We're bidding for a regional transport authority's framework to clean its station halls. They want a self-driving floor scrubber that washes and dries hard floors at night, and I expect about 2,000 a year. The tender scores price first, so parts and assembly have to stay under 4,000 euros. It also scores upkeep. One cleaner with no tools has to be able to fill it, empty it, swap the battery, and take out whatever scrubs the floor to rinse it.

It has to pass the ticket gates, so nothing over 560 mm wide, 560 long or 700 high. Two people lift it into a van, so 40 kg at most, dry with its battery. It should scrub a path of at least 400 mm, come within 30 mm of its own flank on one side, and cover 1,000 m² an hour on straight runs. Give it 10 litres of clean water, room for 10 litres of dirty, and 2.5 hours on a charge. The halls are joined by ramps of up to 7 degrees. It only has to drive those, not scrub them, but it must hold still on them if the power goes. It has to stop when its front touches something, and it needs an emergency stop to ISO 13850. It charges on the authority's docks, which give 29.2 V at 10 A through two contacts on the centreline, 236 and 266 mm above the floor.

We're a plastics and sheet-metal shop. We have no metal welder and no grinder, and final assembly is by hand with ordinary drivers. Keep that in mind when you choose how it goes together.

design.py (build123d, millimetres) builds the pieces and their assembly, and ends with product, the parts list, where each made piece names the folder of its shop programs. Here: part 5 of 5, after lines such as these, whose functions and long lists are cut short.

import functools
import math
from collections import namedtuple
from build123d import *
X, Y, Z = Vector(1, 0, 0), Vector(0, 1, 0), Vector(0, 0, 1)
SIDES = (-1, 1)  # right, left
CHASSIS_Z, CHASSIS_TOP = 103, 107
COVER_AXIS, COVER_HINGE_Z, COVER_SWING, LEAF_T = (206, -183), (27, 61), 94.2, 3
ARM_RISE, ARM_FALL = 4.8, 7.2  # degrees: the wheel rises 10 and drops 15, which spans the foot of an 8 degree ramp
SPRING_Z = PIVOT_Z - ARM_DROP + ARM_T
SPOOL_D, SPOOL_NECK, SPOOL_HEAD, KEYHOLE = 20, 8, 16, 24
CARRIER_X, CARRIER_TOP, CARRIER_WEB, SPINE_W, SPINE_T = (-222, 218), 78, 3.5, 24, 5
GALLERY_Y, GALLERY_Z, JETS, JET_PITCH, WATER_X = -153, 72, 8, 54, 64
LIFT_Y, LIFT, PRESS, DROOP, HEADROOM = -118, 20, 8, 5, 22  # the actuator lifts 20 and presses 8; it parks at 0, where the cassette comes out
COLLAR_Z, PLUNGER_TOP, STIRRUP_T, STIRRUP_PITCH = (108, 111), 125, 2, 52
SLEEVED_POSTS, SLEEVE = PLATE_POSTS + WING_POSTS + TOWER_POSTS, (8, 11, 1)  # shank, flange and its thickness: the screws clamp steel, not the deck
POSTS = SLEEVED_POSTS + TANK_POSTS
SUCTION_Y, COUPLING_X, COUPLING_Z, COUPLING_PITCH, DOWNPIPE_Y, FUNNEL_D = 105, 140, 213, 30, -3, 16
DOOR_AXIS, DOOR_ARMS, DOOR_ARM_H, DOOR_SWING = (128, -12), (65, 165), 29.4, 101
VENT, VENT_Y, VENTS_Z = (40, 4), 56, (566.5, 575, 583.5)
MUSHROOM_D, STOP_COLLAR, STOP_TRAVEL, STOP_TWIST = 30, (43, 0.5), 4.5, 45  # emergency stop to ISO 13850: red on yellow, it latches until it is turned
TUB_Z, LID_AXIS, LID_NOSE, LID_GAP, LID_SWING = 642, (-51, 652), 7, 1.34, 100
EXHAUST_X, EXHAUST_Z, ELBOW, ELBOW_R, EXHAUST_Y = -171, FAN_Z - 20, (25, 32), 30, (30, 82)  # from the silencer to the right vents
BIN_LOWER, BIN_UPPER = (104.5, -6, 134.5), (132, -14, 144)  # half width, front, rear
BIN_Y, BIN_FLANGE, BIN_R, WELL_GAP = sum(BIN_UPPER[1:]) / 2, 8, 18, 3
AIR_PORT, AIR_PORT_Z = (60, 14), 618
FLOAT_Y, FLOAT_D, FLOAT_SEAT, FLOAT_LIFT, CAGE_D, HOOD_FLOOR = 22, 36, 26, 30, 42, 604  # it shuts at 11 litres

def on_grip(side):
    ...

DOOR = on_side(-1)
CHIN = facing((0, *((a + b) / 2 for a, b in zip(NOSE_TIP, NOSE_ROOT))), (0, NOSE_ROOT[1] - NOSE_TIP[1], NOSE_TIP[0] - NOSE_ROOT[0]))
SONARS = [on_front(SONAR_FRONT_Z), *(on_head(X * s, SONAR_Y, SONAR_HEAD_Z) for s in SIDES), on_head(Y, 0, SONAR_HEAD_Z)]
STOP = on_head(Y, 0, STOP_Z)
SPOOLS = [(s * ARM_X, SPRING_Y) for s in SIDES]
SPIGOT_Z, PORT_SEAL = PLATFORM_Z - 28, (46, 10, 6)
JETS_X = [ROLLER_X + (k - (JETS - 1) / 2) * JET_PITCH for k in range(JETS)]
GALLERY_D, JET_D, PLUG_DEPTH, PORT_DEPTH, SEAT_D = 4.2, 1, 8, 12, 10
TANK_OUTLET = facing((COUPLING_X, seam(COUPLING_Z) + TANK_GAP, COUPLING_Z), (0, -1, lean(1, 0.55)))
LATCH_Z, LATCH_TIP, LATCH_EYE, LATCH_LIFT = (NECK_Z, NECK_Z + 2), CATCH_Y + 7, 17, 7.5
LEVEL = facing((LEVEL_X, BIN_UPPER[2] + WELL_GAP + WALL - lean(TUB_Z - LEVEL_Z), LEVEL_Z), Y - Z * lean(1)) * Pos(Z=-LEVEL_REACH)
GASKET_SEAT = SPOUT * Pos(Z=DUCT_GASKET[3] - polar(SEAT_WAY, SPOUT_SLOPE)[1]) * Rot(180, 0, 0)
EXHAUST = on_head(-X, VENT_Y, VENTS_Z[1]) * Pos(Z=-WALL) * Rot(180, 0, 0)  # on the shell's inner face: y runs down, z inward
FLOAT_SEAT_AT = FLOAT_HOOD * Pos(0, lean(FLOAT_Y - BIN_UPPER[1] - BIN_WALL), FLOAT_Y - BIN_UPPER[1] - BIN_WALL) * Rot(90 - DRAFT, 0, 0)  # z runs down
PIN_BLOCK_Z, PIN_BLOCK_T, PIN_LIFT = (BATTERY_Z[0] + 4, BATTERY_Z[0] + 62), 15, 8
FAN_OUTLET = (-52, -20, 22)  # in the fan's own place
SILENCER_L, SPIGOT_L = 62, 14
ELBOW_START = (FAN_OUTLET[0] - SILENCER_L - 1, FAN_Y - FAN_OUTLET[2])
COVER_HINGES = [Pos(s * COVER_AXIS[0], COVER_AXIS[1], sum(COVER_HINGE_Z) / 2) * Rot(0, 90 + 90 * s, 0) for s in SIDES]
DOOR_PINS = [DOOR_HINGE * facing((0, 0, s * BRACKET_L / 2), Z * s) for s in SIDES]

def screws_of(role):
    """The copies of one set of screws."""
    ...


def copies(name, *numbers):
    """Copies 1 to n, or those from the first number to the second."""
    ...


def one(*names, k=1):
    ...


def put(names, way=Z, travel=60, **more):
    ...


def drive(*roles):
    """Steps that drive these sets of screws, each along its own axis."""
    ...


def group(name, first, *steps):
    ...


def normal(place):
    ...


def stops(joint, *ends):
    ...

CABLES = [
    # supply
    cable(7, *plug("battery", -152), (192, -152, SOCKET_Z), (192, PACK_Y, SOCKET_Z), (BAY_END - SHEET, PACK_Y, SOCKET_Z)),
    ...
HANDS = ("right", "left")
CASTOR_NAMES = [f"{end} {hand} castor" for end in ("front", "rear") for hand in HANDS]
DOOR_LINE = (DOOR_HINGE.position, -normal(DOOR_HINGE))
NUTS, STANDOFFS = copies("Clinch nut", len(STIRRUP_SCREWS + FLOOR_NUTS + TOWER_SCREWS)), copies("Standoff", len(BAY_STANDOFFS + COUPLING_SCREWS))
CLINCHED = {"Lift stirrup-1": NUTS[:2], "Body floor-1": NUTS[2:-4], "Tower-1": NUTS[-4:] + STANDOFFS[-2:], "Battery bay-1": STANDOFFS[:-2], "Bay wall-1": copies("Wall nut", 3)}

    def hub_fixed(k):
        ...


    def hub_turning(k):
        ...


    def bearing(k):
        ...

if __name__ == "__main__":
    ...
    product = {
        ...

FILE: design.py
        "stops": [
            *[stop for k, hand in enumerate(HANDS, 1) for stop in stops(f"{hand} arm", *((at, f"Swing arm-{k}", f"Spring guide-{k}") for at in (-ARM_RISE, ARM_FALL)))],
            *stops("right cover", (0, "Cover magnet-1", "Cover strike-1"), (COVER_SWING, "Cover hinge-1", "Skirt-1")),
            *stops("head", (-DROOP, "Guide clip-1", "Guide bush-1"), (HEADROOM, "Head carrier-1", "Guide bush-1")),
            *stops("cassette", (0, "Cassette hood-1", "Drive plate-1")),
            *stops("door", (0, "Battery door-1", "Front shell-1"), (DOOR_SWING, "Door hinge-2", "Front shell-1")),
            *stops("battery", (0, "Battery-1", "Battery socket-1")),
            *stops("battery pin", *((at, "Battery pin-1", "Bolt case-1") for at in (0, PIN_LIFT))),
            *stops("clean tank", (0, "Tank valve-1", "Tank socket-1")),
            *stops("lid", (0, "Lid-1", "Top deck-1"), (LID_SWING, "Lid-1", "Top deck-1")),
            *stops("recovery tank", (0, "Recovery tank-1", "Base deck-1")),
            *stops("float", *((at, "Float ball-1", "Float cage-1") for at in (0, FLOAT_LIFT))),
            *stops("stop.slide", (STOP_TRAVEL, "Stop plunger-1", "Stop switch-1")),
            *stops("front stop.slide", (STOP_TRAVEL, "Stop plunger-2", "Stop switch-2")),
        ],
        "couples": [
            {"follows": "roller motor", "drive": "roller drive", "between": ["Motor pulley-1", "Roller pulley-1"], "belt": "Belt-1"},
        ],
        "followers": [{"joint": "head", "between": ["Lift stirrup-1", "Lift plunger-1"], "toward": -1}, {"joint": "roller", "between": ["Drive cap-1", "Dog pin-1"], "pushed": True}],
        "springs": [
            *[{"copy": f"Wheel spring-{k}", "from": [f"{hand} arm", [x, y, SPRING_Z]], "to": ["frame", [x, y, CHASSIS_Z]]} for k, (hand, (x, y)) in enumerate(zip(HANDS, SPOOLS), 1)],
            {"copy": "Load spring-1", "from": ["head", [0, LIFT_Y, CARRIER_TOP]], "to": ["head lift", [0, LIFT_Y, COLLAR_Z[0]]]},
        ],
        "rolls": {"along": list(-Y), "wheels": [*([f"{hand} wheel", f"Tyre-{k}"] for k, hand in enumerate(HANDS, 1)),
                                                *([f"{name} wheel", f"Castor wheel-{k}"] for k, name in enumerate(CASTOR_NAMES, 1))]},
        "drives": [
            *[{"joint": f"{hand} wheel", "by": one("Hub stator", "Hub magnets", k=k), "rated": 5, "peak": 9, "speed": 655, "brake": True} for k, hand in enumerate(HANDS, 1)],
            {"joint": "roller drive", "by": one("Roller motor", "Motor rotor"), "rated": 0.57, "peak": 1.1, "speed": 5400},
            {"joint": "head lift", "by": one("Lift actuator", "Lift rod"), "rated": 100, "peak": 150, "speed": 10, "brake": True},  # no brake, but a screw that locks itself
        ],
        "tools": [{"on": "Clean tank-1", "at": [0, 150, 310], "payload_kg": 10}, {"on": "Recovery tank-1", "at": [0, BIN_Y, 400], "payload_kg": 10}],
        "carries": [{"on": ["Tank bottom-1"], "newtons": 100}, {"on": ["Recovery tank-1"], "newtons": 100}],

        # Rails
        #   Battery, 25.6 V, 30 Ah, 25 A peak: socket, 2 x 4 mm2 cable, 30 A fuse on the power board.
        #   Charge, 29.2 V, 10 A from the dock: two studs, 2.5 mm2 leads, 15 A fuse and an ideal diode (0.3 W) to the battery rail.
        #   Drive, 25.6 V, 23 A peak: from the battery rail through a 30 A relay; a diode across it returns the braking current to the battery.
        #   12 V, 3 A: step-down converter on the battery rail, for the computer; it stays on after a stop.
        #   5 V, 0.5 A: step-down converter on the 12 V rail, for the controller, sonars, level sensors and the lift's potentiometer.
        # Stop
        #   Each mushroom latches in and holds both its contacts open until it is turned by hand; no software can close them. The two are in series: one
        #   contact of each lies in the drive relay's coil circuit, the other in that of a relay that holds itself and the drive relay. The cable runs from
        #   the board to the front mushroom and on to the rear one. Releasing either starts nothing: that takes a new start command.
        # Drives, all on the drive rail
        #   Hub motors, encoders and brakes: dual wheel driver, a 6 mm cable through each axle. The driver has a 2 x 2.5 mm2 supply and a link cable,
        #   with RS-485 and the feed of both brakes (0.5 A), which lies beside the drive relay's coil. Without it the springs apply 2 x 4 N m:
        #   48 kg stops from 0.8 m/s in 0.2 m, and stands on 8 degrees. The lift's lead screw locks itself.
        #   Roller motor (2.5 A, 5 A peak) and fan (5 A): a 7.5 A fuse each, and drivers of their own, with supply, speed and tacho in a 5 mm cable.
        #   Lift actuator (0.5 A): H-bridge on the board. Pump (0.25 A) and valve (0.13 A): low-side switches on the board. These share a 2 A fuse.
        # Inputs
        #   Controller on the board: two bump switches, four sonars, tube sensor, level sensor and the lift's potentiometer. Plugs that differ
        #   in voltage or pin-out differ in series, gender or number of pins.
        #   Computer (12 V and RS-485 in one cable): both lidars, both cameras, touchscreen, loudspeaker and antenna, each on its own socket.
        "cables": CABLES,  # the last four are hoses: three 4 x 6 water tubes and the ribbed suction hose
        "order": [
            {"put": ["Chassis-1"]},
            put(copies("Chassis grommet", 3), Z, 10), put(copies("Deck post", len(POSTS))), put(copies("Cover strike", 2), -Z), *drive("posts", "strikes"),
            put("Lidar-1"), put(copies("Rubber mount", 4)), *drive("lidar", "mounts"),
            put(copies("Hinge post", 2), -Z), put(copies("Pivot fork", 2), -Z), *drive("hinge posts", "pivot forks"), put(copies("Fork nut", 4), -Z, 15),
            *[step for k, s in enumerate(SIDES, 1) for step in (
                group(f"wheel {k}", f"Swing arm-{k}", put(f"Pivot bush-{2 * k - 1}", -X, 10), put(f"Pivot bush-{2 * k}", X, 10), put(hub_fixed(k) + hub_turning(k), X * s, 30),
                      {"put": [f"Axle nut-{k}"], "path": [list(X * (-14 * s)), list(Z * 40)]}, put(f"Arm grommet-{k}", X * -s, 10),
                      {"put": [f"Spring guide-{k}"], "path": [list(Y * KEYHOLE), list(Z * 60)]}, put(f"Wheel spring-{k}", Z, 80)),
                put(f"@wheel {k}", -Z, 110), put(f"Pivot pin-{k}", X * s, 60), put(f"Pivot clip-{k}", Y, 15))],
            *drive("spring guides"),
            put([*one("Wheel driver", "Pump", "Water valve"), *copies("Guide bush", 2), *copies("Bump switch", 2)]), *drive("units", "guide bushes", "bump switches"), put(copies("Switch nut", 4), -Z, 10),
            group("spindle", "Bearing housing-1", put("Shaft seal-1", -X, 10), put(bearing(1), X, 30), put("Bearing spacer-1", X, 30), put(bearing(2), X, 30),
                  put("Drive shaft-1", -X, 60), put("Dog pin-1", Z, 30)),
            group("roller drive", "Drive plate-1", put("@spindle", -X, 40), put(one("Roller motor", "Motor rotor"), -X, 30), *drive("drive"),
                  put("Roller pulley-1", X, 30), put("Pulley screw-1", Z, 10), put("Motor pulley-1", X, 20),
                  put("Belt-1", X, 20, in_place="wound")),  # an endless belt, laid on with the motor slid down its slots
            group("head", "Head carrier-1", put("Gallery plug-1", -X, 10), put("Gallery plug-2", X, 10), put("Water fitting-1", Z, 10), put(copies("Guide post", 2)), *drive("guide posts"),
                  put("Load spring-1"), put("Lift plunger-1"), group("stirrup", "Lift stirrup-1", put(CLINCHED["Lift stirrup-1"], Z, 10)), put("@stirrup"), *drive("stirrup"),
                  *[group(f"gauge {k}", f"Gauge bracket-{k}", put(f"Gauge wheel-{k}", -X, 15), put(f"Gauge axle-{k}", -X, 25), put(f"Gauge axle nut-{k}", X, 10)) for k in (1, 2)],
                  put("@gauge 1", Y, 20), put("@gauge 2", Y, 20), *drive("gauges"),
                  group("nozzle", "Suction nozzle-1", put("Nozzle gasket-1", -Y, 10)), put("@nozzle", Y, 20), *drive("nozzle"), put("Hose clip-1", Y, 15), put("@roller drive", X, 100), *drive("drive plate")),
            put("@head", -Z, 70), put(copies("Guide clip", 2), -Y, 20),
            put(copies("Castor spacer", 4), -Z), *[put(one("Castor stem", "Castor fork", "Castor wheel", k=k), -Z, 70) for k in (1, 2, 3, 4)],
            put(copies("Castor washer", 4), Z, 25), put(copies("Castor nut", 4), Z, 25),
            put("Skirt-1", Z, 200), *drive("skirt"),
            group("base deck", "Base deck-1", put("Port seal-1"), put("Tube sensor-1", -Z), put("Hose clip-2", -Z, 15)), put(copies("Deck sleeve", len(SLEEVED_POSTS)), Z, 10), put("@base deck"),
            group("body floor", "Body floor-1", put(CLINCHED["Body floor-1"], -Z, 10), put("Floor grommet-1", Z, 10)), put("@body floor"), *drive("body floor"), put(copies("Battery runner", 2)), put(copies("Runner screw", 4), Z, 25),
            put(one("Lift actuator", "Lift rod"), Z, 100), *drive("actuator"), put(screws_of("plunger"), -Z, 70), put("Spring seat-1", -Z, 20),
            group("tower", "Tower-1", put(NUTS[-4:], -Z, 10), put(STANDOFFS[-2:], Y, 10), put("Tank socket-1", -Y, 10), *drive("coupling")), put("@tower"), *drive("tower", "wings"),
            group("bay", "Battery bay-1", put(CLINCHED["Battery bay-1"], Y, 10), put(copies("Neck spacer", 2)), *drive("neck spacers"), put("Battery socket-1", -X, 20), *drive("socket"),
                  group("bay wall", "Bay wall-1", put(CLINCHED["Bay wall-1"], -Z, 10)), put("@bay wall", Y, 30), *drive("bay wall")),
            put("@bay", Z, 250), *drive("bay feet"), put(one("Computer", "Power board"), -Y, 8), *drive("electronics"),
            put("Battery-1", -X, 400), {"put": one("Bolt case", "Battery pin"), "path": [list(Z * PIN_LIFT), list(X * -60)]}, *drive("battery bolt"),
            group("door hinge", "Door bracket-1", *[put(f"{part}-{k}", normal(place), 40) for part in ("Door hinge", "Door pin") for k, place in enumerate(DOOR_PINS, 1)]),
            put("@door hinge", -Y, 20), *drive("door bracket"),
            group("front shell", "Front shell-1", put("Sonar-1", normal(SONARS[0]), 25), put("Floor camera-1", -normal(CHIN), 6), put(copies("Charging stud", 2), normal(SONARS[0]), 10),
                  put(copies("Ring terminal", 2), Y, 10), *drive("studs")),
            put("@front shell", Z, 260),
            group("door", "Battery door-1", put("Door magnet-1", -normal(DOOR), 10)), put("@door", normal(DOOR), 20),
            *[{"put": screws_of("door")[2 * k:2 * k + 2], "path": [list(move) for move in (normal(DOOR) * -10, DOOR_LINE[1] * (DOOR_ARMS[1] + 20 - v), Z * 25, (X + Z) * 60)]}
              for k, v in enumerate(DOOR_ARMS)],
            group("clean tank", "Clean tank-1", put("Tank bottom-1", -Z, 30), put("Tank valve-1", normal(TANK_OUTLET), 20), put(one("Filler neck", "Filler cap"), Z, 30),
                  *[put(f"{part}-{k}", normal(on_grip(s)), 30) for part in ("Grip base", "Tank grip") for k, s in enumerate(SIDES, 1)], *drive("grips")),
            put("@clean tank", Y, 260),
            group("neck", "Neck-1", put(copies("Head post", 4)), *drive("head posts"), put("Antenna-1")), put("@neck"), *drive("neck"),
            group("fan", "Fan bracket-1", put("Fan-1", -Y), *drive("fan"), put("Silencer-1", -X, 15),
                  group("duct", "Fan duct-1", put("Duct gasket-1", normal(GASKET_SEAT), 10)), put("@duct", Y), *drive("fan duct")),
            group("stop", "Stop cup-1", put("Stop collar-1", normal(STOP), 10), put(one("Stop switch", "Stop plunger"), normal(STOP), 40), put("Stop nut-1", -normal(STOP), 35)),
            group("head shell", "Head shell-1", *[put(f"Sonar-{k}", normal(place), 25) for k, place in enumerate(SONARS[1:], 2)], put("Exhaust box-1", X, 20), put("@stop", -normal(STOP), 35)),
            put("@head shell", Z, 210), *drive("head shell"), put("Band-1", Z, 210), *drive("band"),
            {"put": ["Exhaust elbow-1"], "path": [list(Y * -10), list(Z * 150)]}, {"put": ["@fan"], "path": [list(X * (SPIGOT_L + 2)), list(Z * 210)]}, *drive("fan bracket"),
            group("eyes", "Sensor bracket-1", put(one("Lidar 3D", "Camera"), -Y), *drive("eyes")), put("@eyes", Z, 210), *drive("sensor bracket"),
            group("top deck", "Top deck-1", put("Screen gasket-1", -Z, 20), put("Screen-1", -Z, 30), *drive("screen"), put("Level sensor-1", normal(LEVEL), 20), put("Speaker-1", X, 20),
                  put("Stop collar-2", Z, 10), put(one("Stop switch", "Stop plunger", k=2), Z, 40), put("Stop nut-2", -Z, 35)), put("@top deck", Z, 210), *drive("top deck"),
            group("float", "Float hood-1", put(one("Float cage", "Float ball"), normal(FLOAT_SEAT_AT), 15), put("Air filter-1", normal(FLOAT_SEAT_AT), 70)),
            group("recovery tank", "Recovery tank-1", put("Riser-1", Z, 460), put(copies("Tank prop", 2), Z, 460), {"put": ["@float"], "path": [list(Y * 5), list(Z * 130)]},
                  group("tank lid", "Tank lid-1", put("Tank seal-1", -Z, 30)), put("@tank lid", Z, 40)),
            put("@recovery tank", Z, 470), put("Lid-1"), *[put(f"Lid pin-{k}", X * s, 110) for k, s in enumerate(SIDES, 1)], put(copies("Lid clip", 2), -Y, 4), put("Rim-1"),
            group("idler", bearing(3), put("Idler cap-1", X, 15), put("Idler stub-1", -X, 15)),
            group("roller", one("Roller core", "Roller bristles"), put("Drive cap-1", X, 45), put("@idler", -X, 25)),
            group("cassette", "Cassette hood-1", put("Squeegee blade-1", Y, 10), put("Suction lip-1", -Z, 15), put("@roller", -Z, 70), put("Thumb screw-1", -X, 15)),
            put("@cassette", -X, 480),
            *[step for k, (s, hand) in enumerate(zip(SIDES, HANDS), 1) for step in (
                group(f"{hand} cover", f"{hand.title()} cover-1", put(f"Disc-{k}", X * s, 10), *[put("Cover magnet-1", X, 10)] * (s < 0), put(f"Cover hinge-{k}", X * -s, 30), *drive(f"{hand} cover")),
                put(f"@{hand} cover", -Z, 100, turn={"at": list(COVER_HINGES[k - 1].position), "axis": list(Z * -s), "angle": 60}), put(f"Hinge clip-{k}", Y, 10))],
            *drive("belt guard"),
        ],
        "show": [
            {"move": {"head lift": LIFT}, "seconds": 0.6},
            {"move": {"roll": 200}, "seconds": 0.8},
            {"move": {"head lift": 0}, "seconds": 0.6},
            {"move": {"roll": 800, "roller drive": 3600}, "seconds": 2.4, "steady": True},
            {"move": {"lid": LID_SWING, "door": DOOR_SWING, "right cover": COVER_SWING, "battery pin": PIN_LIFT, "tank latch": LATCH_LIFT}, "seconds": 0.9},
            {"move": {"recovery tank": 300, "battery": 200, "cassette": 260, "clean tank": 150}, "seconds": 1.4},
        ],
        "spec": {"size": [504, 500, 680.5], "grams": 37200, "volts": 25.6, "watts": 240, "run_hours": 2.5,
                 "flows": [{"of": "water", "bar": 1, "in": [WATER_X, GALLERY_Y, CARRIER_TOP + 2], "out": [JETS_X[0], GALLERY_Y, GALLERY_Z - 4], "bore": JET_D - 0.2},
                           {"of": "air", "bar": 0.08, "in": [0, SUCTION_Y, SPIGOT_Z + 2], "out": [0, BIN_UPPER[1] - 2, AIR_PORT_Z], "bore": AIR_PORT[1] - 2},
                           {"of": "air", "bar": 0.01, "in": [FAN_OUTLET[0] - 10, ELBOW_START[1], EXHAUST_Z], "out": list(EXHAUST.position - X * 1.5), "bore": VENT[1] - 1}]},
    }
